Subject: Arm therapy robot for wheelchair patients

Hello,

We are the engineering group of a rehabilitation clinic. Our therapists move stroke patients' arms by hand and tire before the patients do. We need a wall-mounted, motor-driven exoskeleton for the right arm; patients park under it in their own wheelchairs. We will build two a year.

It must fit upper arms of 230 to 340 mm, forearms of 240 to 300 mm and seated shoulder heights of 940 to 1,080 mm. It carries 2 kg of arm, forearm level, for as long as an exercise lasts. The shoulder joint itself rises some 40 mm as the arm goes up. The machine must follow, by an amount we can set.

Motions and short-term drive torques:
- raising, 40° below level to 25° above: 15 Nm
- swing, 60° outward and 45° across the chest (110° outward if we turn the chair): 15 Nm
- upper-arm twist, 100°: 10 Nm, 120°/s
- elbow, 10° to 105°: 15 Nm, 75°/s
- forearm twist, 60° each way: 6 Nm
- wrist, 45° flexion and 30° extension: 4 Nm

If power fails the arm must not drop, and we must be able to free the patient by hand. Every joint angle is to be measured twice, and the patient's forces at upper arm and forearm once. It will be assessed to IEC 60601-1.

The ceiling is at 2.5 m, the wall takes 80 kg, and the chairs need 900 mm of free height behind the patient. Our cabinet has six 48 V amplifiers (5 A, 15 A peak). Its cables end in M12 plugs, T-coded for motors and 12-pole A-coded for signals.

Parts and machining should stay under €50,000 a robot, with nothing spent on tooling. The builder is a general prototype workshop: machining, sheet metal, welding and printing in house, with foundries, coaters, composite firms and the usual catalogue houses within reach.

Regards,
Rehabilitation Engineering

# The design

**A shoulder that will not stay still**

I start with the load. At the longest arm asked for, the 2 kg acts about 600 mm from the shoulder: 2 × 9.81 × 0.6 = 12 Nm, before the machine's own weight. A geared motor at the shoulder could hold that, but it would sit beside the patient's head and do nothing when power fails. I put the lifting motor on a column 285 mm behind the shoulder. A ball screw moves a slide, and a tube hung from the slide raises the upper arm.

Holding could come from brakes, a spring or a weight. Brakes trap the patient. A spring's force changes over the slide's 385 mm stroke; a weight's does not, and the wall allows the mass. The steel cylinder, 100 × 260 mm, weighs 16.0 kg. Six slotted discs of 0.84 kg trim it to the patient, up to about 209 N. I estimate 161 to 167 N for the empty robot and 192 to 200 N with 2 kg of arm. A cylinder of 235 mm would reach only 194 N with all discs, up to 6 N short.

The shoulder's rise could have its own motor, but that means another drive, amplifier and failure case. Instead, two rods from the slide swing a 225 mm lever. Short links, clamped 50 mm from its pivot, lift the boom that carries the shoulder joint. That gives about 50 mm of rise for a 230 mm upper arm and 70 mm for a 340 mm one. The clamping point slides from 30 to 100 mm, which is the therapist's setting.

The screw is 12 mm with 10 mm lead, so that it drives backwards. With a 250 mm upper arm 24° below level, the slide moves about 200 mm per radian of elevation, so the 48 Nm peak is 48 / 0.2 = 240 N at the slide. With the shortest arm at its lowest this falls to about 125 mm per radian, still 30 Nm. The ceiling lets the 150 W motor stand in line on the screw, without a belt.

The tube hangs 305 mm to the side, and that offset sets the structure. With some 200 N hung on it and the motor's 240 N, the moment at the fork is 440 × 0.26 = 114 Nm. On the upper socket's 20 mm stub that is 114,000 / 785 = 146 MPa, about half the yield of 6061-T6. The stub's sharp corner lies just there, so its fatigue life must be worked out before release; tempered 420 steel would give it more. The tube loads the slide most when the chair is turned and the tube swings round to the front, 590 mm ahead of the column: 440 × 0.59 / 0.062 = 4.2 kN on each of the two blocks, which stand 62 mm apart. That suits a size 15 guide, whose blocks take over 10 kN at rest.

The lower hinge is only 17 mm wide. If it took the full 20 Nm of swing as a couple, its bearings, 9 mm apart, would see 2.2 kN each. Balls would dent, so it has lined bushes.

Swing uses a 90 W motor on a 100:1 strain wave unit, directly above the shoulder: 7.5 Nm rated, 20 Nm peak. The tube's side pull can put 440 × 0.305 = 134 Nm of tilting moment on the unit's output bearing. That is a lot for this size, so its moment rating must be confirmed before it is ordered. Catalogues mostly give size 14 under 100 Nm, so the fork needs a bearing of its own that takes the 134 Nm. The gear must then pass it torque alone, or the gear's bearing still carries a share. Stop screws in its hub allow 61° outward and 50° across the chest. With the chair turned 60° the patient reaches 121° outward, and two spare holes move the chest stop to suit.

**Rings that an arm can be laid into**

A closed ring is stiffer, but a limp arm would have to be threaded through it. I use a half ring: a bought curved guide of 100 mm radius over 180°. Its block takes up about 25°, which leaves room for 125° of travel. An open toothed belt, fixed to both ends of the arc, turns it from a 28-tooth wheel at about 4.9:1. With a 30:1 gear the motor runs at about 3,650 rpm for 150°/s; a 100:1 gear would need 12,000. The 14 Nm peak pulls the belt with 14 / 0.108 = 130 N.

The elbow has the same 90 W motor and 100:1 gear as the swing, with two bearings and a sensor on the opposite side.

The forearm turns in a cart on an open guide, 140 mm across, gripped by sixteen small ball bearings. I choose a 0.6 mm steel cable round a capstan over another gear, because it is light and drives back easily. At 8 Nm it pulls 8 / 0.0703 = 114 N, against its 300 N strength; preload comes on top, and its life on the capstans must be tested. The price is a ratio of only 14.5:1. The cart's own weight, 1.6 kg at 71 mm, takes 1.1 Nm of the 1.2 Nm rated.

The wrist has a 6 × 1 ball screw beside the forearm carrier, pushing the hand frame through two links.

For fitting, a crank and M10 screw move the upper-arm clamp, the forearm carrier slides on two rods, and a handwheel with a Tr16 × 4 screw sets the height. That thread holds itself: it climbs 4 / (π × 14) = 0.09, less than the friction of thread and collar, about 0.2.

**Two robots a year**

Castings or moulded composite would need tooling that two robots cannot repay. The structure is therefore mostly 6061 aluminium, milled from plate, turned or sawn from stock, with some flat pieces laser-cut and only the weight's guard and its door bent from sheet. Many deep inside corners get 6.5 mm radii so that a stout cutter can reach them. The forearm guide is 7075, since small rollers run on it. The shoulder pins are tempered 420 steel. The forearm shell and connector boxes are sintered nylon, which needs no mould.

Motors, strain wave units, guides, ball screws, potentiometers and the two six-axis force sensors are bought. Each motor has an encoder, and each of the six axes also has a potentiometer.

Fourteen leads start at M12 sockets on the column: six for power, eight for signals. Most follow the boom and curved arm and hang in a loop at the shoulder. The swing leads run through an energy chain. Seven screw-down clamps keep the pull off the plugs.

**Putting it up and looking after it**

The wall frame and height adjuster go up first, then column, screw and slide, and the cantilever with the swing drive. Boom and cheeks are dowelled after reaming together, because the boom's pivot must lie under the swing drive. Linkage, counterweight and hanging arm follow. The exoskeleton is built on the bench, with the main force sensor on it, and screwed to the upper-arm clamp. For trimming, the weight's door comes off with two thumb screws. The padding peels off for washing.

**Against the email**

- Fit: met. Upper arm 208 to 368 mm, forearm 232 to 320 mm, shoulder height 913 to 1,113 mm.
- Shoulder rise: met. It can be set to 40 mm for every arm. With the links at the inner end of their slots, 30 mm from the lever's pivot, the rise is about 28 mm for a 230 mm upper arm and 39 mm for a 340 mm one. Slots that start at 35 mm would give the longest arms 47 mm.
- Raising: met with the links clamped up to 50 mm from the lever's pivot; further out, long arms lose some of it. At a 340 mm upper arm it still goes from 42° below to 27° above level. At the longest setting the slide's stroke cuts this to 34° below.
- Other ranges: met. Swing as above, upper arm 125°, elbow 5° to 120°, forearm 70° each way, wrist 50° and 35°.
- Speeds: met by the drive ratings, 150°/s for the upper arm and 91°/s for the elbow.
- Short-term torque: met by the drives at shoulder, upper arm, elbow (20 Nm) and wrist. The forearm's drive gives 8 Nm, but 6 Nm is already 6 / 1.2 = 5 times its motor's rating, with 25 times the heat: how long it can give that must be worked out, and a larger motor fitted if the time is too short. Missed at the swing until the fork has its own bearing and the gear passes it torque alone; both have to be worked out. At the wrist the links' leverage shrinks to 64% at 30° of extension, where a limit of 5 Nm when flexed would leave 3.2 Nm. Its current limit is therefore set to 6.3 Nm, which leaves 6.3 × 0.64 = 4.0 Nm. That is 6.3 / 3.5 = 1.8 times the motor's rating, against 20 / 7.5 = 2.7 times at the elbow, and 260 N on the screw, for which catalogues give over 500 N.
- Holding 2 kg: missed for long forearms. I estimate 7.8 Nm at the elbow for a 300 mm forearm, against 7.5 Nm rated, so those patients need pauses until the elbow has a 150 W motor too, which adds 140 g; the gear must be checked for it, and so must the room for a motor 5 mm thicker. Held level across the chest, the forearm loads the upper arm's twist as well; that has to be worked out against its 10 Nm rated.
- Power failure: missed at the forearm, where the cart turns to its lowest place. The weight holds the shoulder, to be tested with patients. For a 2 kg arm it has at least 209 − 200 = 9 N to spare, which is meant for the fork's bearing, the larger elbow motor and the forearm's brake; once drawn, their pull must be added up. No brake locks a joint, so the arm can be moved out by hand. The geared axes sink slowly, because a contactor shorts the motors; it comes with the robot and is fitted in the cabinet. How fast they sink, and what force moves them by hand, isn't shown: both must be worked out, and an axis that sinks too fast braked like the forearm. The forearm motor needs a power-off brake that holds twice the cart's 1.1 / 14.5 = 0.08 Nm and still slips by hand. A 100 g brake, 77 mm from the axis, adds 0.1 × 9.81 × 0.077 = 0.08 Nm to the cart's 1.1 Nm, so the motor's 1.2 Nm must be checked again, as must the brake's clearance to the flexed hand. Once a 2 kg arm is out, the empty robot arm is drawn upward with about 30 N until discs are taken off. So a knurled M5 screw in the cantilever's back is tightened before the arm comes out, and loosened before the motors run again. It pinches the column's cover against the carriage. With all discs on, the pull is at most 209 − 161 = 48 N; on two faces with a friction of 0.15 that takes 48 / 0.3 = 160 N, which fingers can give.
- Angle and force sensing: met, though the potentiometers at shoulder and elbow have about 1° of play each way in their drive, which the comparison with the encoders allows. The main force sensor also feels the forearm's load and the exoskeleton's own weight, which the controller subtracts.
- IEC 60601-1: missed until the linkage is guarded, then to be assessed. The column's slots are only 4 mm wide, but the linkage behind the patient has no guard. Lever, rods and links need a fixed cover that keeps the 900 mm below free. Its shape has to be worked out round the slide's stroke and the leads. The hanging tube would strike it at 70° outward, so the stop allows only 61°.
- Room: met. The top is at about 2.3 m. With the shoulder at 940 mm, the lowest part behind the patient, apart from the two uprights at the wall, is the weight's guard, at 913 mm.
- Wall load: to be weighed. I estimate about 71 kg with all discs, which with the patient's arm leaves 80 − 71 − 2 = 7 kg for the cover and the other additions.
- Cabinet: met, 48 V and the M12 sockets. The largest motor draws about 150 / 48 = 3.1 A of the 5 A, the forearm's at its peak about 60 / 48 × 8 / 1.2 = 8 A of the 15 A.
- Cost: not costed. Quotes must be added up against the €50,000 before anything is ordered. Plate work, catalogue guides, the linkage in place of a seventh motor and the absence of tooling serve it.

Two limits remain. The controller keeps out of the corner beyond about 116° of elbow and 66° of forearm twist to one side, where the cart meets an end stop. The length crank turns fully only with the arm above about 25° below level.

The model below doesn't have the fork's bearing, the larger elbow motor, the forearm's brake and the linkage's cover yet. Nobody should build it without the bearing, the brake and the cover, or run it without the contactor.

design.py (build123d, millimetres) builds the pieces and their assembly, and ends with product, the parts list, where each made piece names the folder of its shop programs. Part 1 of 5:

FILE: design.py
"""A slide on the column carries the swing drive and a hanging tube, which raise and swing the upper arm tube.
A lever lifts the boom, and with it the shoulder, by a fraction of the slide's travel. The exoskeleton on the
upper arm tube turns upper arm, elbow, forearm and wrist. Each piece is drawn about the joint of its link."""
from collections import defaultdict
from contextlib import contextmanager
from functools import cache
from math import acos, asin, atan2, cos, degrees, hypot, pi, radians, sin, sqrt
from typing import NamedTuple

from build123d import *


X, Y, Z = Vector(1, 0, 0), Vector(0, 1, 0), Vector(0, 0, 1)

# ---- Pose and settings; zero is the arm held level and straight forward
SWING, ELEVATION, ROTATION, ELBOW, PRONATION, WRIST = -17, -24, -81, 62, 0, 39
SWING_RANGE, ELEVATION_RANGE, ROTATION_RANGE = (-61, 50), (-47, 33), (-120, 5)  # swing counts toward the chest; outward, it leaves room for a cover over the linkage
SWING_RESETS = (80, 110)  # further places for the chest's stop: with the chair turned 60 degrees, the patient swings from -121 to 50
ELBOW_RANGE, PRONATION_RANGE, WRIST_RANGE = (5, 120), (-70, 70), (-35, 50)
OVERRUN = 1  # the hard stops lie so many degrees past the ends of the ranges
CLAMP_AT, CLAMP_RANGE = 162, (120, 280)  # the clamp's distance from the shoulder sets the upper arm's length
FOREARM_TRAVEL, HEIGHT_TRAVEL = 44, 100  # each way; the wrist stands 232 to 320 from the elbow
SHOULDER_Z, SHOULDER_X = 1013, 285  # the unlifted shoulder: above the floor, ahead of the column

# ---- Standard parts
PITCH = {2: 0.4, 2.5: 0.45, 3: 0.5, 4: 0.7, 5: 0.8, 6: 1, 8: 1.25, 10: 1.5}
CLEARANCE = {2: 2.4, 2.5: 2.9, 3: 3.4, 4: 4.5, 5: 5.5, 6: 6.6, 8: 9}
CAP_HEAD = {2: (3.8, 1.5), 2.5: (4.5, 2), 3: (5.5, 2.5), 4: (7, 3), 5: (8.5, 4), 6: (10, 5), 8: (13, 6)}  # ISO 4762: head, key
COUNTERBORE = {2: 4.3, 2.5: 5, 3: 6.2, 4: 7.6, 5: 9.2, 6: 11, 8: 14}
SUNK_HEAD = 2.24  # ISO 10642: head over thread
BEARINGS = {683: (3, 7, 3), 684: (4, 9, 4), 704: (4, 12, 4), 624: (4, 13, 5), 688: (8, 16, 5), 7001: (12, 28, 8), 6804: (20, 32, 7)}  # bore, outside, width
SHOULDER = {683: 4.2, 684: 5.5, 704: 6, 688: 10.5, 7001: 17, 6804: 23.5}  # bears on the inner ring only
PIN = {688: (12, 6), 7001: (20, 10)}  # pivot pins: head, thread
PIN_STEP, PIN_HEAD, PIN_SLOT, PIN_SLOT_DEPTH, PIN_FLATS, TIP_SLOT = 0.5, 3, 2.2, 1.5, 18, 1.2
SPACER, WASHER, DRAW, LEAD_IN, EDGE, FILLET = 1, 1.6, 0.2, 0.4, 1, 6.5  # DRAW: a journal is so much shorter than the rings that it clamps
RUN, PRESS, SEAT, SMALL_SEAT = 0.04, 0.02, 0.015, 0.005  # play a side inside bought units; what the holes of pins and bushes, and bearing seats, are under size
FLOAT_SEAT, FLOAT_ROOM = 0.01, 0.5  # a floating bearing's outer ring slides in a seat so much over size (H7), and stays so far off its floor
BUSH_OVER, SHAFT_UNDER = 0.04, 0.03  # bought bushes bring their own oversize to an H7 housing, and run on f7 shafts


class Motor(NamedTuple):
    length: float
    shaft: float
    reach: float
    pilot: float
    screw: float
    circle: float
    screws: int
    watts: int
    grams: int


MOTORS = {40: Motor(71, 6, 20, 15, 3, 22, 6, 150, 480), 35: Motor(71, 6, 20, 14, 2.5, 26, 6, 90, 340),
          30: Motor(68, 4, 20, 11, 2.5, 19, 2, 60, 260), 25: Motor(54, 3, 12, 10, 2, 17, 2, 20, 130)}
MOTOR_PILOT, ENCODER, SHAFT_FLAT = 1.5, 15, 0.5
GEAR_BODY, GEAR_DEPTH, GEAR_FLANGE, GEAR_OUTPUT = 54, 22, 7, 40  # size 14 strain wave unit
GEAR_ROUND, GEAR_LOBED, GEAR_LOBE, GEAR_CIRCLE, GEAR_PILOT = 76, 62, 5.5, 33, 38
OUTPUT_CIRCLE, OUTPUT_PILOT, MOTOR_FLANGE, SPIGOT = 14, 14, 12, 2
THUMB_D, THUMB_L = 4, 8
POT_D, POT_H, POT_CIRCLE, POT_EARS, POT_FLANGE = 34, 12, 14.3, 17.25, 3
BLADE_W, BLADE_T = 11, 2  # a potentiometer's driving blade
SMALL_PLUG_D, SMALL_PLUG_L, SMALL_SOCKET, SOCKET_COLLAR, SOCKET_HALF = 10, 22, 8, 2, 8  # M8 round connectors
LIFT_COUPLING, WRIST_COUPLING, COUPLING_RISE = (19, 23, 6), (10, 14, 3), 11  # outside, length, bore
TIE_T, TIE_W, TIE_HEAD, TIE_EYE, TIE_EYE_T = 1.2, 4, 5, 9, 2  # cable ties; the cable clamps are ties with an eye for a screw
CHAIN_W, CHAIN_WALL, CHAIN_SLEEVE, CHAIN_HOLES, CHAIN_SPARE = 19, 2.5, 18, (28, 40), 200  # the swing leads' energy chain

# ---- Wall frame and height adjuster
WALL_X, WALL_PLATE, UPRIGHT, UPRIGHT_Y = -600, 15, 40, 92
ARM_Z, ARM_SIDE, ARM_X, ARM_CORES = 860, 80, (-500, -50), 20
GUIDE_X, GUIDE_Y, GUIDE_D, GUIDE_BORE, GUIDE_BUSH = -550, 50, 25, 15.6, 28
BRACKET_T, BRACKET_HALF, BRACKET_FRONT, SLIDER_SPAN, SLIDER_BACK, SLIDER_PLATE = 25, 75, -522, 140, -578, 15
HEIGHT_SCREW, HEIGHT_LEAD, HEIGHT_JOURNAL, HEIGHT_BUSH, HEIGHT_NUT, HEIGHT_NUT_CIRCLE = 16, 4, 10, 16, 24, 17  # the journals lie under the thread's root of 11.5
HEIGHT_FLANGE, HEIGHT_COLLAR, HEIGHT_FLAT = 3, (20, 10), 4
BRACKET_Z = [ARM_Z + s * (SLIDER_SPAN / 2 + HEIGHT_TRAVEL + BRACKET_T / 2) for s in (-1, 1)]
SLIDER_Z = [ARM_Z + s * (SLIDER_SPAN - BRACKET_T) / 2 for s in (-1, 1)]

# ---- Column
COLUMN, COLUMN_WALL, SPINE_HALF, FOOT_FRONT = 35, 6, 32, 13
FOOT_Z, FOOT_BLOCK_Z, COLUMN_Z, HEAD_Z, BELL_Z = (82, 382), (382, 424), (424, 950), (950, 980), (980, 1025)
COVER_HALF, COVER_T, COVER_LAP = 25, 3, 16  # leaves two slots of 4, too narrow for a fingertip
SCREW_X, SCREW_D, SCREW_LEAD, SCREW_NUT, SCREW_NOSE = 14, 12, 10, 24, 20
RAIL_W, RAIL_H, BLOCK_W, BLOCK_L, BLOCK_H, BLOCK_HOLES, BLOCK_AT = 15, 12.5, 34, 57, 24, 13, 31  # size 15 guide
WIDE_W, WIDE_H, WIDE_BLOCK_W, WIDE_BLOCK_L, WIDE_BLOCK_H = 37, 11, 54, 59, 21  # size 21 wide guide
WIDE_X, WIDE_Z, WIDE_HOLES = -7, (82, 380), (15.5, 9.5)  # the blocks stay on for a lift of -109 to 129; the lever's outermost setting gives -87 to 83
BEAM_T, BEAM_Z, PULLEY_D, PULLEY_ROOT, CORD, CORD_X, CORD_Y = 10, 965, 54, 44, 4, (-375, 75), 54
CORD_HALF, EYE_HALF = 3.2, 9  # the cord is doubled, and each fall has its own eye screw at both ends
WEIGHT_D, WEIGHT_L, WEIGHT_TOP = 100, 260, 475  # 16.0 kg
TRIM_DISCS, TRIM_T, TRIM_SLOT = 6, 15, 6  # 0.84 kg each: none or one balances the bare robot, four or five an arm of 2 kg too
HANGER_D, HANGER_L, HANGER_THREAD, HANGER_IN = 16, TRIM_DISCS * TRIM_T + 2, 8, 16
GUARD_W, GUARD_T, GUARD_L, GUARD_LEG, DOOR_LEG, DOOR_PLAY = 106, 1.5, 840, 72, 45, 0.3  # the counterweight's shaft
GUARD_FLANGE, GUARD_RIM, GUARD_WALL, GUARD_FLOOR, CATCH = 6, 15, 10, (-20, -10), (40, 30)
PANEL_Z, PANEL_T, PANEL_L, SOCKET_Y, SOCKET_X = 540, 10, 220, 21, [-72 - 30 * k for k in range(7)]
SOCKET_H, PLUG_H, PLUG_ARM = 18, 38, 26
PULLEY_X = [CORD_X[0] + (PULLEY_ROOT + CORD) / 2, CORD_X[1] - (PULLEY_ROOT + CORD) / 2]
CARRIAGE_X, CARRIAGE_HALF, CARRIAGE_W, WING, NECK_T, BUFFER_X = COLUMN_WALL - COLUMN + BLOCK_H, 59, 28, 10, 2.5, 25

# ---- Slide and cantilever, from the cantilever's underside
SLIDE_Z, SLIDE_RANGE, LIFT_RANGE = 663, (-210, 175), (-33, 62)
BACK_X, BACK_T, BACK_H, FLOOR_T, FLOOR_HALF, SIDE_T, SIDE_END = 36, 12, 68, 20, 42, 6, 26
SIDE_HOLES = [(66, 42, 30), (106, 39, 25), (141, 36, 20), (175, 33, 15)]
HUB_D, HUB_Z, FORK_HALF, FORK_R, FORK_FLANGE, HINGE_DROP = 76, (-26, -2), 45, 21, (33, 18, 10), 52
STOP_X, STOP_HALF, STOP_MEETS = (-54, -40), 8, 162.7  # a screw's head in the hub meets the stop at this angle from the front
STOP_ANGLES = (STOP_MEETS - SWING_RANGE[1] - OVERRUN, OVERRUN - STOP_MEETS - SWING_RANGE[0])

# ---- Coupling linkage and boom
LEVER, LEVER_Z, LEVER_SET, ROD, LINK, LINK_X = 225, 293, 50, 380, 75, -155
EYE_R, EYE_W, BAR_W, ROD_Y, LEVER_T, ROD_BRACKET_T = 17, 14, 16, 74, 12, 12
HOOD_R, HOOD_ANGLES, LEVER_SLOT, BOW_X, BOW_T, BOW_LUG = 29, (10, 180), (30, 100), (-52, -28), 20, 12
BOOM_Z, BAR, BOOM_EYE, BOOM_FORK, CHEEK_T, CHEEK_PAD = 221, 25, 36, (24, 42, 68), 15, 23
LEVER_GAP, LEDGE = 5, (6, 3)  # the lever passes over the heads of the links' pins; a ledge on each cheek lies against its rail block
LEVER_Y, CHEEK_Y = ROD_Y + EYE_W + LEVER_GAP, SPINE_HALF + WIDE_BLOCK_H

# ---- Curved arm, hanging tube and upper arm tube, from the shoulder's centre
CURVE_TOP, CURVE_Y, CURVE_R, CURVE_EYE, EYE_LIP = 207, -268, 160, 41, 2
TUBE_Y, TUBE_D, TUBE_BORE, TUBE_X, KEY_W, KEY_L = -305, 30, 22, (-10, 310), 6, 20
HANG, HANG_D, HANG_WALL, HANG_BEND, HINGE_RISE, CLEVIS_CHEEK = 610, 35, 5, 200, 45, 9.5
HINGE_PIN, HINGE_PIN_L, HINGE_W, HINGE_BUSH, HINGE_GROOVE, HINGE_GROOVE_Y = 10, 40, 17, 12, (8.4, 3.2), 16
STOP_LUG_R, STOP_LUG_L, STOP_TAIL, PIN_SEAT = (23.5, 34), 12, 32, 7  # the elevation's stop, and the seat of its pin
PIVOT_PAD, PIVOT_PAD_T = (20, 40), 2  # height, reach along the bar
SOCKET_D, SOCKET_L, SOCKET_DEPTH, CHEEK_R, SOCKET_SLOT = 42, 66, 36, 11, 22
UPPER_SOCKET_D, UPPER_SOCKET_L, UPPER_SOCKET_DEPTH, COLLAR_D, COLLAR_L = 46, 56, 45, 45, 24
CROSS_D, CROSS_W, CROSS_NECK, CROSS_STUB, LENGTH_SCREW, LENGTH_SCREW_L, CRANK_R = 52, 20, 20, 33, 10, 340, 60

# ---- Clamp, force sensor and pulley box, from the arm's axis
CLAMP_HALF, CLAMP_Y, CLAMP_Z, CLAMP_LID, CLAMP_BUSH, CLAMP_FLANGE = 22, (-341, -283), (-27, 21), 6, 34, 76
SENSOR_D, SENSOR_Y, SENSOR_CIRCLE, SENSOR_HOLES = 90, (-277, -243), 23, (27, 19)
BOX_X, BOX_Y, BOX_HALF, BOX_WALL, LID_T, NECK_HALF = (-21, 27), (-229, -130), 42, 6, 6, 23
WHEEL_Y, WHEEL_TEETH, BELT_PITCH, BELT_X, BELT_T, BELT_CORD, BELT_GROOVE = -190, 28, 5, (-15, -3), 1.4, 0.57, (3.2, 2.2)  # HTD 5M
IDLER_Y, IDLER_Z, IDLER_SET, IDLER_D, IDLER_X, OUTPUT_X = -140, 18, 2.5, 22, -2, -19
WHEEL_R = WHEEL_TEETH * BELT_PITCH / (2 * pi) - BELT_CORD
PAD_R, PAD_ANGLE = (79, 121), 22

# ---- Curved rail and elbow; angles about the arm's axis, from inboard over the top
RAIL_R, CURVED_W, CURVED_H, RAIL_X, SHOE_W, SHOE_L, SHOE_H, SHOE_HOLES = 100, 12, 11, 1, 39, 44, 18, (16, 9)  # size 12 curved guide
ARC_START, ARC_R, ARC_RIM, ARC_BACK, ARC_FRONT, ARC_LIP = 144, (64, 108), 78, -19, 14, 3
ELBOW_ARC_T, ELBOW_ARC_ANGLES, ELBOW_X, ELBOW_Z, LUG_Y, LUG_T = 10, (157, 358), 88, 15, 72, 8
CUFF_X, CUFF_T, CUFF_GAP, WEBBING_W, WEBBING_T = (-12, 55), 15, (32, 88), 25, 2  # the gap lets the cuff close from 94 to 79
STRAP_POSTS, STRAP_POST_D, STRAP_POST_L, STRAP_EYE, BUCKLE = (250, 300), 10, 30.5, 15, (196, 220)
ANCHOR_BACK, ANCHOR_T, ANCHOR_NOSE, ANCHOR_TEETH, ANCHOR_R, BELT_TAIL, CAP_T = -23, 8, 4, 6, 89.5, 75, 5
STOP_BOSS_D, STOP_BOSS_AT, HEEL_R, HEEL_X, LUG_RISE, ADJUSTER_STEP = 10, -45, 36, 32, 3, 2.5  # the elbow's stops

# ---- Forearm, from the elbow's centre; cart angles from straight below
GUIDE_R, GUIDE_AT, GUIDE_TOP, GROOVE_R, GROOVE_DEPTH, PAD_T, PAD_X = (50, 70), (50, 82), 22, (52.5, 66.5), 6, 3, (-4, 38, 104)  # the cart passes the elbow housing's lobes by 1.5
CART_R, CART_ANGLE, CART_INNER, CART_CHEEK, MOTOR_LAND = (80.5, 93), 47, 52, 9, 3.5
CART_POST_D, CART_POST_R, CART_POST_ANGLE, CART_POST_LOBE, CART_BLOCK_R, CART_BLOCK_ANGLE, CART_LEG_SCREWS = 11, 86.5, 39.5, 3, 76, 19, (80.5, 88.5)
POST_SPIGOT, ENCODER_RECESS, CART_FLAT = (8, 1.5), 1.5, -92
CAPSTAN_R, CAPSTAN_ANGLE, CAPSTAN_D, CAPSTAN_PITCH, CAPSTAN_TURNS = 76.5, 31, 10, 1, 2
WIRE, WIRE_LAY, WIRE_Y = 0.6, 9.7, 67  # stainless cable 7 x 49, 300 N; it lies in the thread at a diameter of WIRE_LAY, 16 times its own
TRACK_ANGLES, SIDE_ROLLERS, SIDE_R, ROLLER_PLAY = (13, 30), {684: 6, 624: 20}, 68.2, 0.05  # the larger side rollers take the cart's tilt
TRACK_ROLLER, STUD_SHANK, STUD_COLLAR, STUD_THROW = 624, 5, (6, 1.5), 0.25  # the track rollers' eccentric studs
AXLE_HEAD, AXLE_L, SHIM = 5, 21.5, (6, 0.3)  # the side rollers' axles
ROD_D, ROD_HALF, CARRIER_Z, ROD_END, KEYWAY, ROD_STOP_X = 7, 7.5, -83, 218, (3.4, 1.5), 168
CARRIER_X, CARRIER_HALF, CARRIER_T, CARRIER_STEP, CARRIER_BELLY, CARRIER_TAPER, WRIST_X = 112, 14, 16, 206, 4, 254, 276
SPINDLE_Y, WRIST_MOTOR_X, WRIST_BEARING_X, WRIST_LUG, WRIST_POT_Z, WRIST_LEAD, WRIST_MOTOR_TURN = -27, 162, (184, 198), 26, -64, 1, -45
EAR_X, EAR_HALF, PILOT_RING, KEY_HOLE, WRIST_PIN = (252, 256), 6, 12.6, 2.2, 7.99
WRIST_LEVER, WRIST_LEVER_ANGLE, WRIST_LINK, YOKE_X, YOKE_HALF, TRUNNION, WRIST_LINK_T = 26, -14, 48, (-11, 7.5), 8, 4, 2.5
WRIST_NUT, WRIST_NUT_SUNK, WRIST_NUT_SPOT, YOKE_BOSS, YOKE_EDGE = (12, 14), 0.3, 1, 3, 0.6  # a cylindrical ball nut of catalogue size
HAND_GAP, HAND_SIDE_T, HAND_BAR, HAND_POSTS, POST_D, HAND_X, HAND_BOW, HAND_TOP = 11.5, 4.5, 10, (26, 88), 8, (54, 80), 200, 38
ARM_SENSOR_X, ARM_SENSOR_D, ARM_SENSOR_H, SHELL_R, SHELL_X, WRAP_X, WRAP_T = 234, 25, 20, (35, 38.5), (196, 250), (170, 252), 3
SHELL_DROP = 4  # the outer face lies so much lower: the wall grows from 3.3 at the rim to 7.5 at the root
VENT_D, VENT_PITCH, VENT_ANGLES, CLIP_X = 3, 7, range(28, 80, 10), 148

# ---- Connector boxes
CASE, CASE_H, CASE_WALL, CASE_LID, CASE_POST, BOARD, BOARD_HOLES, BOARD_AT = 50, 28, 2.5, 3, 20.5, (42, 24), 17, (-3, 6)



def polar(r, angle, centre=(0, 0)):
    return centre[0] + r * cos(radians(angle)), centre[1] + r * sin(radians(angle))


def overrun(limits):
    return limits[0] - OVERRUN, limits[1] + OVERRUN


def heading(a, b):
    return degrees(atan2(b[1] - a[1], b[0] - a[0]))


def coupling(lever_angle):
    """Slide travel and shoulder lift at an angle of the rear lever."""
    rod_x, rod_z = polar(LEVER, lever_angle, (-LEVER, 0))
    link_x, link_z = polar(LEVER_SET, lever_angle, (-LEVER, 0))
    return rod_z + sqrt(ROD ** 2 - rod_x ** 2) - ROD, LEVER_Z + link_z - sqrt(LINK ** 2 - (LINK_X - link_x) ** 2) - BOOM_Z


def lever_angle(elevation):
    """The lever's angle at which the hanging tube spans its two hinges."""
    x, z = polar(HINGE_RISE, elevation + 90, polar(CLAMP_AT, elevation))
    low, high = -65, 65
    for _ in range(50):
        middle = (low + high) / 2
        travel, lift = coupling(middle)
        too_high = SLIDE_Z - HINGE_DROP + travel - lift - z > sqrt(HANG ** 2 - x ** 2)
        low, high = (low, middle) if too_high else (middle, high)
    return middle


def wrist_pins(wrist):
    """The link's pins on the nut and on the hand's lever."""
    x, y = polar(WRIST_LEVER, wrist + WRIST_LEVER_ANGLE - 90, (WRIST_X, 0))
    return (x - sqrt(WRIST_LINK ** 2 - (y - SPINDLE_Y) ** 2), SPINDLE_Y), (x, y)


LEVER_ANGLE = lever_angle(ELEVATION)
TRAVEL, LIFT = coupling(LEVER_ANGLE)
BOOM_AT = BOOM_Z + LIFT


# ---- Features

def across(axis, station):
    """The sketch plane square to an axis: (y, z) across X, (x, z) across Y, (x, y) across Z."""
    return Plane.YZ.offset(station) if axis.X else Plane.XZ.offset(-station) if axis.Y else Plane.XY.offset(station)


def spot(out, station, u=0, v=0):
    """A place on such a plane, its z pointing out of the face."""
    return Location(Plane(across(out, station).from_local_coords((u, v)), x_dir=Y if out.X else X, z_dir=out))


def spots(out, station, points):
    return [spot(out, station, *p) for p in points]


def grid(us, vs):
    return [(u, v) for u in us for v in vs]


def pair(half, middle=0):
    return middle - half, middle + half


def ring(count, r, start=0, centre=(0, 0)):
    return [polar(r, start + 360 * k / count, centre) for k in range(count)]


def flipped(place, depth=0):
    """The same axis, seen from the face that lies so far behind."""
    return place * Pos(0, 0, -depth) * Rot(180, 0, 0)


def listed(places):
    return places if isinstance(places, list) else [places]


UP, DOWN = (Align.CENTER, Align.CENTER, Align.MIN), (Align.CENTER, Align.CENTER, Align.MAX)
CUT = Mode.SUBTRACT


def block(x, y, z, mode=Mode.ADD):
    with Locations((sum(x) / 2, sum(y) / 2, sum(z) / 2)):
        Box(abs(x[1] - x[0]), abs(y[1] - y[0]), abs(z[1] - z[0]), mode=mode)


def boss(places, d, height):
    with Locations(*listed(places)):
        Cylinder(d / 2, height, align=UP)


def bore(places, d, depth, lead=0):
    with Locations(*listed(places)):
        Cylinder(d / 2, depth, align=DOWN, mode=CUT)
        if lead:
            Cone(d / 2 - lead, d / 2 + lead, 2 * lead, align=DOWN, mode=CUT)


threads = []  # of the piece that is being built


def thread(places, d, length, male=False, pitch=None):
    for place in listed(places):
        threads.append({"male": male, "d": d, "pitch": pitch or PITCH[d], "from": tuple(place.position), "to": tuple((place * Pos(0, 0, -length)).position)})


def tap(places, d, depth, blind=True, pitch=None):
    pitch = pitch or PITCH[d]
    bore(places, d, depth)
    if blind:
        bore(places, round(d - pitch + 0.001, 1), depth + 2 * pitch)
    thread(places, d, depth, pitch=pitch)


class Screws(NamedTuple):
    """A pattern of screws. places: on the tapped face; grip: from there to the head; sink."""
    d: float
    length: float
    places: list
    grip: float
    sink: float = 0
    kind: str = "Screw"

    def at(self, *frames):
        return self._replace(places=[frame * place for frame in frames for place in self.places])

    def heads(self, beyond=0):
        return [place * Pos(0, 0, self.grip + beyond) for place in self.places]


def sunk(d, length, places, grip, sink=0):
    return Screws(d, length, places, grip, sink, "Sunk screw")


def clear(screws, past=0):
    """The holes in what the screws pass through; past runs them on into a round bore."""
    bore(screws.heads(), CLEARANCE[screws.d], screws.grip + past)
    if screws.kind == "Sunk screw":
        mouth = SUNK_HEAD * screws.d / 2 + screws.sink
        with Locations(*screws.heads(screws.sink)):
            Cone(screws.d / 2, mouth, mouth - screws.d / 2, align=DOWN, mode=CUT)
    elif screws.sink:
        bore(screws.heads(screws.sink), COUNTERBORE[screws.d], screws.sink)


def tap_for(screws, through=0):
    tap(screws.places, screws.d, through or screws.length - screws.grip + 1.5 * PITCH[screws.d], blind=not through)


def seat_bore(size):
    """A miniature bearing has too little play for the usual press."""
    outside = BEARINGS[size][1]
    return outside - (SEAT if outside > 12 else SMALL_SEAT)


def floating_seat(place, size):
    """For a bearing that is tight on its shaft, whose other end is located."""
    _, outside, depth = BEARINGS[size]
    bore(place, outside + FLOAT_SEAT, depth + FLOAT_ROOM, LEAD_IN)


def bearing_seats(place, size, width, far_lead=LEAD_IN):
    """A seat at each end of a bore through an eye."""
    _, outside, depth = BEARINGS[size]
    bore(place, outside - 2.5, width)
    bore(place, seat_bore(size), depth, LEAD_IN)
    bore(flipped(place, width), seat_bore(size), depth, far_lead)


def pin_seat(place, size, height, depth):
    """A land for the inner ring, tapped through for the pivot pin; place is the land's top."""
    boss(flipped(place), SHOULDER[size], height)
    tap(place, PIN[size][1], depth, blind=False)


def outline(*points):
    """A face through points; a third number rounds that corner."""
    face = Face(Wire.make_polygon([p[:2] for p in points]))
    for p in points:
        if len(p) > 2:
            face = face.fillet_2d(p[2], [face.vertices().sort_by_distance(p[:2])[0]])
    return face if face.normal_at().Z > 0 else -face


def plate(u, v, r=0):
    return outline(*[(*p, r) if r else p for p in [(u[0], v[0]), (u[1], v[0]), (u[1], v[1]), (u[0], v[1])]])


def disc(d, centre=(0, 0)):
    return Face(Wire(Edge.make_circle(d / 2, Plane(centre))))


def arc(r, start, end, centre=(0, 0)):
    return Edge.make_three_point_arc(*[polar(r, a, centre) for a in (start, (start + end) / 2, end)])


def closed(*curves):
    """A face from curves in their order, with straight lines between them."""
    lines = [Edge.make_line(a @ 1, b @ 0) for a, b in zip(curves, curves[1:] + curves[:1])]
    face = Face(Wire([edge for both in zip(curves, lines) for edge in both]))
    return face if face.normal_at().Z > 0 else -face


def sector(r, angles, centre=(0, 0)):
    return closed(arc(r[1], *angles, centre), arc(r[0], *angles[::-1], centre))


def hull(a, ra, b, rb):
    """Two circles and their outer tangents."""
    way, open_ = heading(a, b), degrees(acos((ra - rb) / hypot(b[0] - a[0], b[1] - a[1])))
    return closed(arc(rb, way - open_, way + open_, b), arc(ra, way + open_, way + 360 - open_, a))


def corners(sketch, inside):
    """The sharp inside or outside corners of a sketch."""
    face, found = sketch.face(), []
    for vertex in face.vertices():
        ends = [(edge, t) for edge in face.edges() for t in (0, 1) if (edge @ t - Vector(vertex)).length < 1e-5]
        between = sum(((edge % t) * (1 - 2 * t) for edge, t in ends), Vector())
        if between.length > 0.02 and face.is_inside(Vector(vertex) + between.normalized() * 0.02) != inside:
            found.append(vertex)
    return found


def rim(part, axis, *stations):
    """The outer edges of the faces that lie across an axis at these stations."""
    flats = part.faces().filter_by(GeomType.PLANE).filter_by(Axis((0, 0, 0), axis))
    return [edge for face in flats for s in stations if abs(face.center().dot(axis) - s) < 1e-4 for edge in face.outer_wire().edges()]


def lathe(*points):
    """The half section of a round piece, from (diameter, z) points."""
    return Plane.XZ * outline(*[(p[0] / 2, *p[1:]) for p in points])


# ---- The parts list

ALUMINIUM, STAINLESS, TEMPERED = "aluminium 6061-T6", "stainless steel 303", "stainless steel 420"  # the last is bought as tempered bar
BLUE, NAVY, RED, BROWN, BARE = *[f"{dye} anodised aluminium" for dye in ("#0f6fb4", "#143a6e", "#a82028", "#3a2a2c")], "aluminium"
BLACK, STEEL, GREY = "#17181a plastic", "steel", "#c4c6c4 plastic"
pieces, shapes = {}, {}


def piece(name, *sizes, **facts):
    """Enters what the function makes from these sizes in the parts list."""
    def enter(make):
        shapes[name] = lambda: make(*sizes)
        pieces[name] = facts
        return make
    return enter


def made(name, finish, *sizes, material=ALUMINIUM, **facts):
    return piece(name, *sizes, folder=name.lower().replace(" ", "_"), material=material, finish=finish, **facts)


def bought(name, article, finish, *sizes, **facts):
    return piece(name, *sizes, bought=article, finish=finish, **facts)


@cache
def shape(name):
    threads.clear()
    solid = shapes[name]()
    if threads:
        pieces[name]["threads"] = list(threads)
    return solid


# ---- Fasteners and bearings

def make_screw(d, length, kind):
    head, key = CAP_HEAD[d]
    tip = [(0, -length), (0.78 * d, -length), (d, 0.11 * d - length)]
    top = {"Screw": [(d, 0), (head, 0), (head, 0.9 * d), (head - 0.18 * d, d), (0, d)],
           "Sunk screw": [(d, (1 - SUNK_HEAD) * d / 2), (SUNK_HEAD * d, 0), (0, 0)],
           "Set screw": [(d, 0), (0, 0)]}[kind]
    with BuildPart() as part:
        revolve(lathe(*tip, *top), Axis.Z)
        with BuildSketch(across(Z, top[-1][1])):
            RegularPolygon({"Screw": key, "Sunk screw": 0.63 * d, "Set screw": d / 2}[kind] / 2, 6, major_radius=False)
        extrude(amount=-0.5 * d, mode=CUT)
    return part.part


@bought("Tapping screw", "TAPPING 2.2x6.5", STEEL)
def make_tapping_screw():
    with BuildPart() as part:
        revolve(lathe((0, -6.5), (0.4, -6.5), (2.2, -4.7), (2.2, 0), (4.2, 0), (4.2, 1), (2.8, 1.8), (0, 1.8)), Axis.Z)
    return part.part


@bought("Nut M3", "ISO4032 M3", STEEL, 3, 5.5, 2.4)
@bought("Socket nut", "ISO4035 M12x1", STEEL, 12, 18, 6)
@bought("Thin nut M10", "ISO4035 M10", STEEL, 10, 16, 5)
def make_nut(d, flats, height):
    with BuildPart() as part:
        with BuildSketch():
            RegularPolygon(flats / 2, 6, major_radius=False)
            Circle(d / 2, mode=CUT)
        extrude(amount=height)
    return part.part


@bought("Lock nut M6", "ISO7040 M6", STEEL, 6, 10, 5.2, 7)
@bought("Lock nut M8", "ISO7040 M8", STEEL, 8, 13, 6.8, 9.2)
def make_lock_nut(d, flats, hexagon, height):
    with BuildPart() as part:
        with BuildSketch():
            RegularPolygon(flats / 2, 6, major_radius=False)
        extrude(amount=hexagon)
        with Locations((0, 0, hexagon)):
            Cone(0.47 * flats, 0.4 * flats, height - hexagon, align=UP)
        bore(spot(Z, height), d, height)
    return part.part


@bought("Bearing nut", "bearing lock nut M4 x 0.5 with collar", STEEL)
def make_bearing_nut():
    collar, height = 0.8, 3.2
    with BuildPart() as part:
        boss(Pos(), SHOULDER[704], collar)
        with BuildSketch(across(Z, collar)):
            RegularPolygon(3.5, 6, major_radius=False)
        extrude(amount=height - collar)
        tap(spot(Z, height), 4, height, blind=False, pitch=0.5)
    return part.part


@bought("Lower buffer", "FOOT 10x3", "black rubber", 10, 3, material="rubber")
@bought("Upper buffer", "rubber buffer 10 x 18 with stud M4 x 10", "black rubber", 10, 18, 4, grams=3, material="rubber")
@bought("Catch buffer", "rubber buffer 40 x 30 with stud M8 x 10", "black rubber", *CATCH, 8, grams=55, material="rubber")
def make_buffer(d, height, stud=0):
    with BuildPart() as part:
        revolve(lathe((0, 0), (d, 0), (0.84 * d, -height), (0, -height)), Axis.Z)
        if stud:
            boss(Pos(), stud, 10)
            thread(flipped(Pos()), stud, 10, male=True)
    return part.part


@bought("Hinge bush", "flanged PTFE-lined steel bush 10 x 12 x 9", STEEL, grams=4)
def make_hinge_bush():
    inside, outside, flange = HINGE_PIN + RUN, HINGE_BUSH + BUSH_OVER, SPACER - RUN
    with BuildPart() as part:
        revolve(lathe((inside, flange), (18, flange), (18, 0), (outside, 0), (outside, -8), (inside, -8)), Axis.Z)
    return part.part


@bought("Cable adjuster", "hollow cable adjusting screw M4 with lock nut", "brass", grams=2, material="brass")
def make_cable_adjuster():
    """The cable's crimped stop lies in its head; backing it out tensions the cable."""
    with BuildPart() as part:
        with BuildSketch():
            RegularPolygon(3.5, 6, major_radius=False)
        extrude(amount=2.2)
        revolve(lathe((0, -5), (4, -5), (4, 3.5), (6, 3.5), (6, 6.5), (0, 6.5)), Axis.Z)
        bore(spot(Z, 6.5), WIRE + 0.4, 11.5)
        thread(Pos(), 4, 5, male=True)
    return part.part


@bought("Washer M6", "ISO7089 M6", STEEL, 6.4, 12, WASHER)
@bought("Guide bush", "wrapped plain bush 25 x 28 x 25", "bronze", GUIDE_D + 2 * RUN, GUIDE_BUSH + BUSH_OVER, BRACKET_T, material="bronze")
@bought("Guide shaft", "hard-chromed hollow shaft 25 f7 x 15.6 x 390", STEEL, GUIDE_BORE, GUIDE_D - SHAFT_UNDER, BRACKET_Z[1] - BRACKET_Z[0] + BRACKET_T)
@bought("Side roller", "BEARING 684", STEEL, *BEARINGS[684])
@bought("Outer side roller", "BEARING 624", STEEL, *BEARINGS[624])
@bought("Track roller", "BEARING 624", STEEL, *BEARINGS[TRACK_ROLLER])
@bought("Roller shim", "shim ring 4 x 6 x 0.3", STEEL, 4.05, *SHIM)
@bought("Chain spacer", "spacer sleeve 3.2 x 8 x 16", BARE, 3.2, 8, FLOOR_HALF + SIDE_T - SPINE_HALF, material="aluminium")
def make_sleeve(inside, outside, length):
    with BuildPart() as part:
        boss(Pos(), outside, length)
        bore(spot(Z, length), inside, length)
    return part.part


@bought("Dowel 3x32", "ISO2338 3x32", STEEL, 3, 32)
@bought("Dowel 4x24", "ISO2338 4x24", STEEL, 4, 24)
@bought("Dowel 4x32", "ISO2338 4x32", STEEL, 4, 32)
@bought("Dowel 8x32", "hardened ground pin 8 g6 x 32", STEEL, WRIST_PIN, 32)
def make_dowel(d, length):
    with BuildPart() as part:
        boss(Pos(), d, length)
        chamfer(part.edges().filter_by(GeomType.CIRCLE), 0.3)
    return part.part


def make_bearing_ring(size, outer):
    inside, outside, width = BEARINGS[size]
    race = inside + 0.32 * (outside - inside)
    seat, track, edge = (outside, race + 2 * RUN, -0.4) if outer else (inside, race, 0.4)
    with BuildPart() as part:
        revolve(lathe((track, 0), (seat + edge, 0), (seat, 0.2), (seat, width - 0.2), (seat + edge, width), (track, width)), Axis.Z)
    return part.part


for number in SHOULDER:
    article = "angular contact ball bearing {}, {} x {} x {}, matched for pairs".format(number, *BEARINGS[number]) if number in (704, 7001) else f"BEARING {number}"
    bought(f"Outer ring {number}", article, STEEL, number, True)(make_bearing_ring)
    bought(f"Inner ring {number}", article, STEEL, number, False)(make_bearing_ring)


@bought("Eye screw", "eye screw M5 x 10", STEEL, grams=6)
def make_eye_screw():
    with BuildPart() as part:
        revolve(lathe((0, -10), (5, -10), (5, 0), (10, 0), (10, 3), (0, 3)), Axis.Z)
        with Locations(spot(Y, 0, 0, 9)):
            Torus(6, 1.8)
        thread(Pos(), 5, 10, male=True)
    return part.part


def clamp_screws(*places):
    """Those of cable clamps. A clamp's loop lies toward x of its place, and the leads run along y."""
    return Screws(4, 8, list(places), TIE_EYE_T)


def chain_screws(length, spacer=0):
    return sunk(3, length, spots(-Y, CHAIN_W / 2 + spacer, grid([0], [-z for z in CHAIN_HOLES])), CHAIN_WALL + spacer)


# ---- Motors, gears and sensors; their shafts point to -z

def motor_screws(d, length, grip, sink=0):
    motor = MOTORS[d]
    return Screws(motor.screw, length, spots(-Z, 0, ring(motor.screws, motor.circle / 2)), grip, sink)


def motor_seat(place, d, screws, through):
    """The pilot bore and screw holes of a motor that stands on a face."""
    bore(place, MOTORS[d].pilot, through, LEAD_IN)
    clear(screws.at(place))


def make_stator(d):
    motor = MOTORS[d]
    with BuildPart() as part:
        boss(Pos(), d, motor.length)
        chamfer(part.edges().filter_by(GeomType.CIRCLE), 0.5)
        boss(spot(-Z, 0), motor.pilot - RUN, MOTOR_PILOT)
        bore(spot(Z, motor.length), motor.shaft + 2 * RUN, motor.length + MOTOR_PILOT)
        bore(spot(Z, motor.length - 6), d - 7, motor.length - 15)
        tap(motor_screws(d, 0, 0).places, motor.screw, 6.5, blind=False)
    return part.part


def make_rotor(d):
    motor = MOTORS[d]
    with BuildPart() as part:
        boss(spot(Z, -motor.reach), motor.shaft, motor.reach + motor.length + 8)
        boss(spot(Z, 9 + RUN), d - 9, motor.length - 15 - 2 * RUN)
        block((motor.shaft / 2 - SHAFT_FLAT, motor.shaft), pair(motor.shaft), (-motor.reach, -4), CUT)
    return part.part


def small_sockets(places):
    boss([flipped(place) for place in listed(places)], SMALL_PLUG_D, 2 * SOCKET_COLLAR)
    tap(places, SMALL_SOCKET, 6, blind=False, pitch=1)


def encoder_sockets(d):
    """The motor's socket, then the encoder's. From the elbow on, the encoders use their ribbon instead; two sizes have their sockets at the side.
    Those of the 35 are sunk, so that the connector box's band slides over them."""
    top, at_side = MOTORS[d].length + ENCODER, {25: ([90 - WRIST_MOTOR_TURN], SOCKET_COLLAR), 35: (pair(25), -1)}
    if d in at_side:
        turns, proud = at_side[d]
        return [Rot(0, 0, turn) * spot(X, (d - 1) / 2 + proud, 0, top - ENCODER / 2) for turn in turns]
    return spots(Z, top + SOCKET_COLLAR, grid([0], pair(SOCKET_HALF) if d > 30 else [0]))


def make_encoder(d):
    motor = MOTORS[d]
    with BuildPart() as part:
        boss(spot(Z, motor.length), d - 1, ENCODER)
        chamfer(part.edges().group_by(Axis.Z)[-1], EDGE)
        bore(spot(-Z, motor.length), motor.shaft + 1, 9)
        bore([place * Pos(0, 0, SOCKET_COLLAR) for place in encoder_sockets(d)], SMALL_PLUG_D + 0.4, SOCKET_COLLAR)
        small_sockets(encoder_sockets(d))
    return part.part


for size, rating in MOTORS.items():
    article = f"coreless DC motor {size} mm 48 V {rating.watts} W with 1000-line encoder"
    bought(f"Stator {size}", article, "blackened steel", size, grams=round(0.75 * rating.grams))(make_stator)
    bought(f"Rotor {size}", article, STEEL, size, grams=round(0.25 * rating.grams))(make_rotor)
    bought(f"Encoder {size}", article, BLACK, size, grams=15, material="ABS")(make_encoder)


def gear_screws(lobed):
    if lobed:
        return Screws(4, 25, spots(Z, 0, ring(4, GEAR_CIRCLE, 45)), GEAR_FLANGE + MOTOR_FLANGE - 3, 3)
    return Screws(3, 25, spots(Z, 0, ring(12, GEAR_CIRCLE, 15)), GEAR_FLANGE + MOTOR_FLANGE - 3, 3)


def output_screws(length, grip, sink):
    return Screws(4, length, spots(-Z, -GEAR_DEPTH, ring(6, OUTPUT_CIRCLE, 30)), grip, sink)


def gear_outline(lobed):
    with BuildSketch() as sketch:
        Circle((GEAR_LOBED if lobed else GEAR_ROUND) / 2)
        if lobed:
            with PolarLocations(GEAR_CIRCLE, 4, 45):
                Circle(GEAR_LOBE)
            fillet(corners(sketch, inside=True), FILLET)
    return sketch.face()


def make_gear_case(lobed):
    """Circular spline, case and the outer ring of the crossed roller bearing."""
    with BuildPart() as part:
        extrude(gear_outline(lobed), GEAR_FLANGE)
        boss(spot(-Z, 0), GEAR_BODY - RUN, GEAR_DEPTH - 3)
        bore(spot(Z, GEAR_FLANGE), GEAR_PILOT, GEAR_FLANGE + GEAR_DEPTH)
        bore(spot(Z, -4), GEAR_OUTPUT + 2 * RUN, GEAR_DEPTH)
        bore(spot(Z, -9 + RUN), GEAR_OUTPUT + 7, 6 + 2 * RUN)
        clear(gear_screws(lobed))
    return part.part


def make_gear_output():
    """Flexspline and output flange."""
    with BuildPart() as part:
        revolve(lathe((OUTPUT_PILOT, -GEAR_DEPTH), (GEAR_OUTPUT, -GEAR_DEPTH), (GEAR_OUTPUT, -15), (GEAR_OUTPUT + 6, -15), (GEAR_OUTPUT + 6, -9),
                      (36, -9), (36, 4), (35, 4), (35, -10), (OUTPUT_PILOT, -10)), Axis.Z)
        tap(output_screws(0, 0, 0).places, 4, 9, blind=False)
    return part.part


def make_wave_generator():
    """Slides onto the motor's flat, and is bonded with retaining compound."""
    shaft = MOTORS[35].shaft + RUN
    with BuildPart() as part:
        revolve(lathe((0, -3), (35 - 2 * RUN, -3), (35 - 2 * RUN, 3), (12, 3), (12, 8), (0, 8)), Axis.Z)
        with BuildSketch(across(Z, -3)):
            Circle(shaft / 2)
            add(plate((shaft / 2 - SHAFT_FLAT, shaft), pair(shaft)), mode=CUT)
        extrude(amount=11, mode=CUT)
    return part.part


GEARS = {"Swing": (100, False), "Rotation": (30, True), "Elbow": (100, True)}  # ratio, lobed flange
for axis_name, (ratio, has_lobes) in GEARS.items():
    article = f"strain wave gear unit size 14, {ratio}:1, {'lobed' if has_lobes else 'round'} flange"
    bought(f"{axis_name} gear case", article, STEEL, has_lobes, grams=230)(make_gear_case)
    bought(f"{axis_name} flexspline", article, STEEL, grams=110)(make_gear_output)
    bought(f"{axis_name} wave generator", article, STEEL, grams=40)(make_wave_generator)


def pot_screws(face):
    return Screws(2.5, 8, [face * p for p in spots(Z, 0, ring(2, POT_EARS))], POT_FLANGE, POT_H - POT_FLANGE)


def wheel_pot_screws(face):
    return Screws(2.5, 16, [face * p for p in spots(Z, 0, ring(2, POT_CIRCLE))], POT_H)


@bought("Pot", "flange potentiometer 34 mm 5 kOhm, one turn", GREY, True, grams=14, material="PBT-GF30")
@bought("Wheel pot", "flange potentiometer 34 mm 5 kOhm, three turns", GREY, False, grams=18, material="PBT-GF30")
def make_pot(eared):
    with BuildPart() as part:
        boss(Pos(), POT_D, POT_H)
        if eared:
            with BuildSketch():
                SlotOverall(CURVE_EYE, 8)
            extrude(amount=POT_FLANGE)
        bore(spot(-Z, 0), PIN[7001][0] + 1, 4.5)
        bore(spot(-Z, 0), 6 + 2 * RUN, 7)
        bore(spot(-Z, 6.5 - RUN), 18, 3 + 2 * RUN)
        clear(pot_screws(Pos()) if eared else wheel_pot_screws(Pos()))
    return part.part


@bought("Pot wiper", "flange potentiometer 34 mm 5 kOhm, one turn", STEEL, grams=4)
@bought("Wheel pot wiper", "flange potentiometer 34 mm 5 kOhm, three turns", STEEL, grams=4)
def make_pot_wiper():
    """Its blade enters the slot in the head of a pivot pin with 0.1 of play a side, which its width keeps to 1 degree each way."""
    top = PIN_STEP + PIN_HEAD
    with BuildPart() as part:
        revolve(lathe((0, top), (6, top), (6, 6.5), (17, 6.5), (17, 9.5), (0, 9.5)), Axis.Z)
        block(pair(BLADE_W / 2), pair(BLADE_T / 2), (top - PIN_SLOT_DEPTH + 0.2, top + 0.7))
    return part.part


@bought("Cart pot", "ten-turn potentiometer 13 mm 5 kOhm, M8 bush", BLACK, grams=8, material="PBT-GF30")
def make_cart_pot():
    with BuildPart() as part:
        revolve(lathe((4 + 2 * RUN, -7), (8, -7), (8, 0), (13, 0), (13, 24), (0, 24), (0, 20 + RUN), (10, 20 + RUN), (10, 4 - RUN), (4 + 2 * RUN, 4 - RUN)), Axis.Z)
        thread(Pos(), 8, 7, male=True)
    return part.part


@bought("Cart pot shaft", "ten-turn potentiometer 13 mm 5 kOhm, M8 bush", STEEL, grams=4)
def make_cart_pot_shaft():
    motor = MOTORS[30]
    with BuildPart() as part:
        revolve(lathe((0, -motor.reach), (4, -motor.reach), (4, 4), (9, 4), (9, 20), (0, 20)), Axis.Z)
        block((2 - SHAFT_FLAT, 4), pair(4), (-motor.reach, -8), CUT)
    return part.part


@bought("Wrist pot", "linear potentiometer 11 mm 5 kOhm, 38 mm stroke", BLACK, grams=12, material="PBT-GF30")
def make_wrist_pot():
    with BuildPart() as part:
        revolve(lathe((3 + 2 * RUN, 0), (11, 0), (11, -58), (0, -58), (0, -55), (7 + 2 * RUN, -55), (7 + 2 * RUN, -10), (3 + 2 * RUN, -10)), Axis.Z)
    return part.part


@bought("Wrist pot rod", "linear potentiometer 11 mm 5 kOhm, 38 mm stroke", STEEL, grams=4)
def make_wrist_pot_rod():
    with BuildPart() as part:
        revolve(lathe((0, 0), (3, 0), (3, -56), (7, -56), (7, -60), (0, -60)), Axis.Z)
        thread(Pos(), 3, 9, male=True)
    return part.part


def hub_screws(d, length, _):
    """Where the heads of a coupling's two clamp screws lie, seen along x."""
    return grid([round(d / 3)], pair(length / 2 - round(length / 6), length / 2))


@bought("Lift coupling", "bellows coupling 19 mm, clamp hubs 6 and 6", BARE, *LIFT_COUPLING, grams=14, material="aluminium")
@bought("Wrist coupling", "bellows coupling 10 mm, clamp hubs 3 and 3", BARE, *WRIST_COUPLING, grams=4, material="aluminium")
def make_coupling(d, length, shaft):
    hub = 2 * round(length / 6)
    with BuildPart() as part:
        revolve(lathe((shaft, 0), (d, 0), (d, hub), (d - 2, hub), (d - 2, length - hub), (d, length - hub), (d, length), (shaft, length)), Axis.Z)
        bore(spots(X, d / 2, hub_screws(d, length, shaft)), hub / 2, d / 4)
    return part.part


# ---- Guides

def rail_section(width, height, play=0):
    """A rail stands on v = 0; the ball rows run in the waist under its head."""
    half = width / 2 + play
    side = [(half, 0), (half, 0.4 * height + play), (half - 1.5, 0.5 * height + play), (half - 1.5, 0.65 * height - play), (half, 0.75 * height - play), (half, height + play)]
    return outline(*side, *[(-u, v) for u, v in side[::-1]])


def make_rail(width, height, length, screws):
    with BuildPart() as part:
        extrude(across(X, 0) * rail_section(width, height), length, dir=X)
        clear(screws)
    return part.part


def make_guide_block(width, length, height, rail, holes, screw):
    with BuildPart() as part:
        with BuildSketch(across(X, -length / 2 + 7)):
            add(plate(pair(width / 2), (3, height)))
        extrude(amount=length - 14)
        block(pair(length / 2), pair(width / 2 - 1), (3, height - 1))  # end caps with wipers
        extrude(across(X, -length / 2) * rail_section(*rail, RUN), length, dir=X, mode=CUT)
        tap(spots(Z, height, grid(*map(pair, holes))), screw, 7, blind=False)
    return part.part


SLIDE_RAIL_L = COLUMN_Z[1] - COLUMN_Z[0] - 4
SLIDE_RAIL_SCREWS = Screws(4, 25, spots(Z, -COLUMN_WALL, [(21 + 60 * k, 0) for k in range(9)]), COLUMN_WALL + 7.5, 5)
WIDE_RAIL_SCREWS = Screws(4, 14, spots(Z, 0, grid(range(49, 250, 100), pair(11))), 6, 5)
bought("Slide rail", "linear ball guide size 15, two blocks", STEEL, RAIL_W, RAIL_H, SLIDE_RAIL_L, SLIDE_RAIL_SCREWS, grams=650)(make_rail)
bought("Slide block", "linear ball guide size 15, two blocks", STEEL, BLOCK_W, BLOCK_L, BLOCK_H, (RAIL_W, RAIL_H), (BLOCK_HOLES, BLOCK_HOLES), 4, grams=150)(make_guide_block)
bought("Boom rail", "wide linear ball guide size 21", STEEL, WIDE_W, WIDE_H, WIDE_Z[1] - WIDE_Z[0], WIDE_RAIL_SCREWS, grams=860)(make_rail)
bought("Boom block", "wide linear ball guide size 21", "blackened steel", WIDE_BLOCK_W, WIDE_BLOCK_L, WIDE_BLOCK_H, (WIDE_W, WIDE_H), WIDE_HOLES[::-1], 5, grams=240)(make_guide_block)

@bought("Lift screw", "ball screw 12 x 10 with machined ends", STEEL, grams=470)
def make_lift_screw():
    foot, head, journal, land = COLUMN_Z[0], HEAD_Z[0], BEARINGS[688][0], SHOULDER[688]
    with BuildPart() as part:
        revolve(lathe((0, foot - 5), (journal, foot - 5), (journal, foot), (land, foot), (land, foot + 2), (SCREW_D, foot + 2), (SCREW_D, head - 2), (land, head - 2),
                      (land, head), (journal, head), (journal, HEAD_Z[1] + 10.5), (6, HEAD_Z[1] + 10.5), (6, HEAD_Z[1] + 20), (0, HEAD_Z[1] + 20)), Axis.Z)
        thread(spot(Z, HEAD_Z[1] + 10.5), journal, 10.5, male=True)
    return part.part


@bought("Lift nut", "ball screw 12 x 10 with machined ends", STEEL, grams=90)
def make_lift_nut():
    inside, length, nose = SCREW_D + 2 * RUN, 34, 12
    with BuildPart() as part:
        revolve(lathe((inside, -nose), (SCREW_NOSE, -nose), (SCREW_NOSE, 0), (SCREW_NUT, 0), (SCREW_NUT, length), (inside, length)), Axis.Z)
        thread(Pos(), SCREW_NOSE, nose, male=True, pitch=1)
    return part.part


WRIST_SPINDLE = "miniature ball screw 6 x 1 with machined ends and cylindrical nut 12 x 14"


@bought("Wrist nut", WRIST_SPINDLE, STEEL, grams=9)
def make_wrist_nut():
    """The spot in its side takes a set screw's point."""
    d, length = WRIST_NUT
    with BuildPart() as part:
        boss(Pos(), d - SHAFT_UNDER, length)
        bore(spot(Z, length), 6 + 2 * RUN, length)
        bore(spot(-X, -d / 2, 0, length / 2), 3.05, WRIST_NUT_SPOT)
    return part.part


@bought("Wrist screw", WRIST_SPINDLE, STEEL, grams=14)
def make_wrist_screw():
    ear, end = (x - WRIST_BEARING_X[1] for x in EAR_X)
    journal = BEARINGS[683][0] - 0.01  # floats in its bearing
    with BuildPart() as part:
        revolve(lathe((0, -23), (3, -23), (3, -17.3), (4, -17.3), (4, 0), (6, 0), (6, ear), (SHOULDER[683], ear), (SHOULDER[683], ear + 0.7),
                      (journal, ear + 0.7), (journal, end - 0.3), (journal - 0.6, end), (0, end)), Axis.Z)
        thread(spot(Z, -13.5), 4, 3.8, male=True, pitch=0.5)
    return part.part


# ---- Wall frame and height adjuster

BRACKET_SCREWS = sunk(8, 30, spots(-X, WALL_X + WALL_PLATE, grid(pair(24), [0])), WALL_PLATE)
SHAFT_SCREWS = Screws(6, 10, spots(X, BRACKET_FRONT, grid(pair(GUIDE_Y), [0])), GUIDE_X + GUIDE_D / 2 + 10 - BRACKET_FRONT, kind="Set screw")
SLIDER_SCREWS = Screws(8, 30, spots(X, ARM_X[0] - SLIDER_PLATE, grid(pair(24), [0])), SLIDER_PLATE)
HEIGHT_NUT_SCREWS = Screws(5, 20, spots(-Z, -BRACKET_T / 2, ring(4, HEIGHT_NUT_CIRCLE, 45, (GUIDE_X, 0))), 10)
ARM_SCREWS = [sunk(8, 35, spots(out, x, grid(pair(ARM_CORES), pair(ARM_CORES, ARM_Z))), SLIDER_PLATE) for out, x in zip((-X, X), ARM_X)]
WALL_Z = BRACKET_Z[0] - BRACKET_T / 2, BRACKET_Z[1] + BRACKET_T / 2
SLOT_LIP = 4
UPRIGHT_SCREWS = Screws(8, 25, spots(X, WALL_X - SLOT_LIP, grid(pair(UPRIGHT_Y), (WALL_Z[0] + 25, WALL_Z[1] - 25))), WALL_PLATE + SLOT_LIP)
HANDWHEEL_HUB = 2 * (HEIGHT_FLAT + 10)
HANDWHEEL_SCREW = Screws(5, 10, [spot(X, HANDWHEEL_HUB / 2, 0, -9)], 0, kind="Set screw")
THRUST_Z, THRUST_SCREW = BRACKET_Z[0] + BRACKET_T / 2 + HEIGHT_FLANGE, Screws(5, 5, [spot(X, HEIGHT_COLLAR[0] / 2, 0, HEIGHT_COLLAR[1] / 2)], 0, kind="Set screw")


@made("Wall plate", BARE)
def make_wall_plate():
    with BuildPart() as part:
        with BuildSketch(across(X, WALL_X)):
            add(plate(pair(UPRIGHT_Y + UPRIGHT / 2), WALL_Z, 10))
            add(plate(pair(BRACKET_HALF - 10), (BRACKET_Z[0] + 50, BRACKET_Z[1] - 50), 20), mode=CUT)
        extrude(amount=WALL_PLATE)
        clear(UPRIGHT_SCREWS)
        clear(BRACKET_SCREWS.at(*[Pos(0, 0, z) for z in BRACKET_Z]))
    return part.part


@made("Wall bracket", BARE)
def make_wall_bracket():
    back = WALL_X + WALL_PLATE
    with BuildPart() as part:
        with BuildSketch():
            add(outline((back, -BRACKET_HALF), (BRACKET_FRONT, -BRACKET_HALF, 15), (BRACKET_FRONT, BRACKET_HALF, 15), (back, BRACKET_HALF)))
        extrude(amount=BRACKET_T / 2, both=True)
        bore(spots(Z, BRACKET_T / 2, grid([GUIDE_X], pair(GUIDE_Y))), GUIDE_D, BRACKET_T, LEAD_IN)
        bore(spot(Z, BRACKET_T / 2, GUIDE_X), HEIGHT_BUSH, BRACKET_T, LEAD_IN)
        tap_for(BRACKET_SCREWS)
        tap_for(SHAFT_SCREWS, through=BRACKET_FRONT - GUIDE_X - GUIDE_D / 2 + 1)
    return part.part


@made("Slider", BARE)
def make_slider():
    front = ARM_X[0] - SLIDER_PLATE
    with BuildPart() as part:
        with BuildSketch():
            add(outline((SLIDER_BACK, -BRACKET_HALF, 15), (front, -BRACKET_HALF), (front, BRACKET_HALF), (SLIDER_BACK, BRACKET_HALF, 15)))
        extrude(amount=BRACKET_T / 2, both=True)
        bore(spots(Z, BRACKET_T / 2, grid([GUIDE_X], pair(GUIDE_Y))), GUIDE_BUSH, BRACKET_T, LEAD_IN)
        bore(spot(-Z, -BRACKET_T / 2, GUIDE_X), HEIGHT_NUT, BRACKET_T, LEAD_IN)
        tap_for(SLIDER_SCREWS)
        tap_for(HEIGHT_NUT_SCREWS)
    return part.part


@made("Slider plate", BARE)
def make_slider_plate():
    with BuildPart() as part:
        with BuildSketch(across(X, ARM_X[0])):
            add(plate(pair(BRACKET_HALF), pair(SLIDER_SPAN / 2, ARM_Z), 4))
        extrude(amount=-SLIDER_PLATE)
        clear(SLIDER_SCREWS.at(*[Pos(0, 0, z) for z in SLIDER_Z]))
        clear(ARM_SCREWS[0])
    return part.part


def slotted_section(side, slots):
    half, lip = side / 2, side / 2 - SLOT_LIP
    with BuildSketch() as sketch:
        RectangleRounded(side, side, 4)
        with PolarLocations(0, 4):
            for v in slots:
                wall = [(half, 4.1), (lip, 4.1), (lip, 10), (lip - 2, 10), (lip - 8, 4)]
                add(outline(*[(u, v + w) for u, w in wall], *[(u, v - w) for u, w in wall[::-1]]), mode=CUT)
        with Locations(*grid(slots, slots)):
            Circle(3.4, mode=CUT)
    return sketch.face()


@bought("Upright", "T-slot profile 40 x 40 light, 2080 long, drilled for wall anchors", BARE, grams=3100, material="aluminium")
def make_upright():
    with BuildPart() as part:
        extrude(slotted_section(UPRIGHT, [0]), SHOULDER_Z + WALL_Z[1])
        bore(spots(X, UPRIGHT / 2, grid([0], (200, 900, 1600))), CLEARANCE[8], UPRIGHT)
    return part.part


@bought("Slot nut", "T-slot nut M8 with spring ball", STEEL, grams=10)
def make_slot_nut():
    with BuildPart() as part:
        extrude(Plane.XZ * outline((-7, 0), (-7, -3), (-5, -6.5), (5, -6.5), (7, -3), (7, 0)), 11, both=True)
        tap(Pos(), 8, 6.5, blind=False)
    return part.part


@bought("Frame arm", "T-slot profile 80 x 80 light, 450 long, ends tapped M8", BARE, grams=2300, material="aluminium")
def make_frame_arm():
    with BuildPart() as part:
        with BuildSketch(across(X, ARM_X[0]) * Pos(0, ARM_Z)):
            add(slotted_section(ARM_SIDE, pair(ARM_CORES)))
            RectangleRounded(28, 28, 3, mode=CUT)
        extrude(amount=ARM_X[1] - ARM_X[0])
        for screws in ARM_SCREWS:
            tap_for(screws, through=24)
    return part.part


@bought("Height screw", "trapezoidal lead screw Tr16 x 4 with flange nut and machined ends", STEEL, grams=540)
def make_height_screw():
    low, high, end = THRUST_Z + HEIGHT_COLLAR[1], BRACKET_Z[1] - BRACKET_T / 2 - HEIGHT_FLANGE - 0.1, WALL_Z[0] - 21
    with BuildPart() as part:
        revolve(lathe((0, end), (HEIGHT_JOURNAL, end), (HEIGHT_JOURNAL, low), (HEIGHT_SCREW, low), (HEIGHT_SCREW, high), (HEIGHT_JOURNAL, high),
                      (HEIGHT_JOURNAL, high + BRACKET_T), (0, high + BRACKET_T)), Axis.Z)
        block((HEIGHT_FLAT, HEIGHT_JOURNAL), pair(HEIGHT_JOURNAL), (end, end + 18), CUT)
    return part.part


@bought("Height nut", "trapezoidal lead screw Tr16 x 4 with flange nut and machined ends", "bronze", grams=130, material="bronze")
def make_height_nut():
    with BuildPart() as part:
        face = spot(-Z, -BRACKET_T / 2, GUIDE_X)
        boss(face, 45, HEIGHT_NUT_SCREWS.grip)
        boss(flipped(face), HEIGHT_NUT - RUN, 20)
        bore(flipped(face, 20), HEIGHT_SCREW + 2 * RUN, 40)
        clear(HEIGHT_NUT_SCREWS)
    return part.part


@bought("Screw bush", "flanged sintered bronze bush 10 x 16 x 16", "bronze", material="bronze")
def make_screw_bush():
    inside, outside, end = HEIGHT_JOURNAL + RUN, HEIGHT_BUSH + BUSH_OVER, HEIGHT_FLANGE - 16
    with BuildPart() as part:
        revolve(lathe((inside, HEIGHT_FLANGE), (22, HEIGHT_FLANGE), (22, 0), (outside, 0), (outside, end), (inside, end)), Axis.Z)
    return part.part


@bought("Thrust collar", "steel set collar DIN 705 A10, faces ground", STEEL, grams=17)
def make_thrust_collar():
    """Lies against the screw's shoulder and turns on the lower bush's flange, at 2.5 MPa under the whole robot."""
    d, length = HEIGHT_COLLAR
    with BuildPart() as part:
        boss(Pos(), d, length)
        chamfer(part.edges().filter_by(GeomType.CIRCLE), LEAD_IN)
        bore(spot(Z, length), HEIGHT_JOURNAL + 0.02, length)
        tap_for(THRUST_SCREW, through=d / 2 - 3)
    return part.part
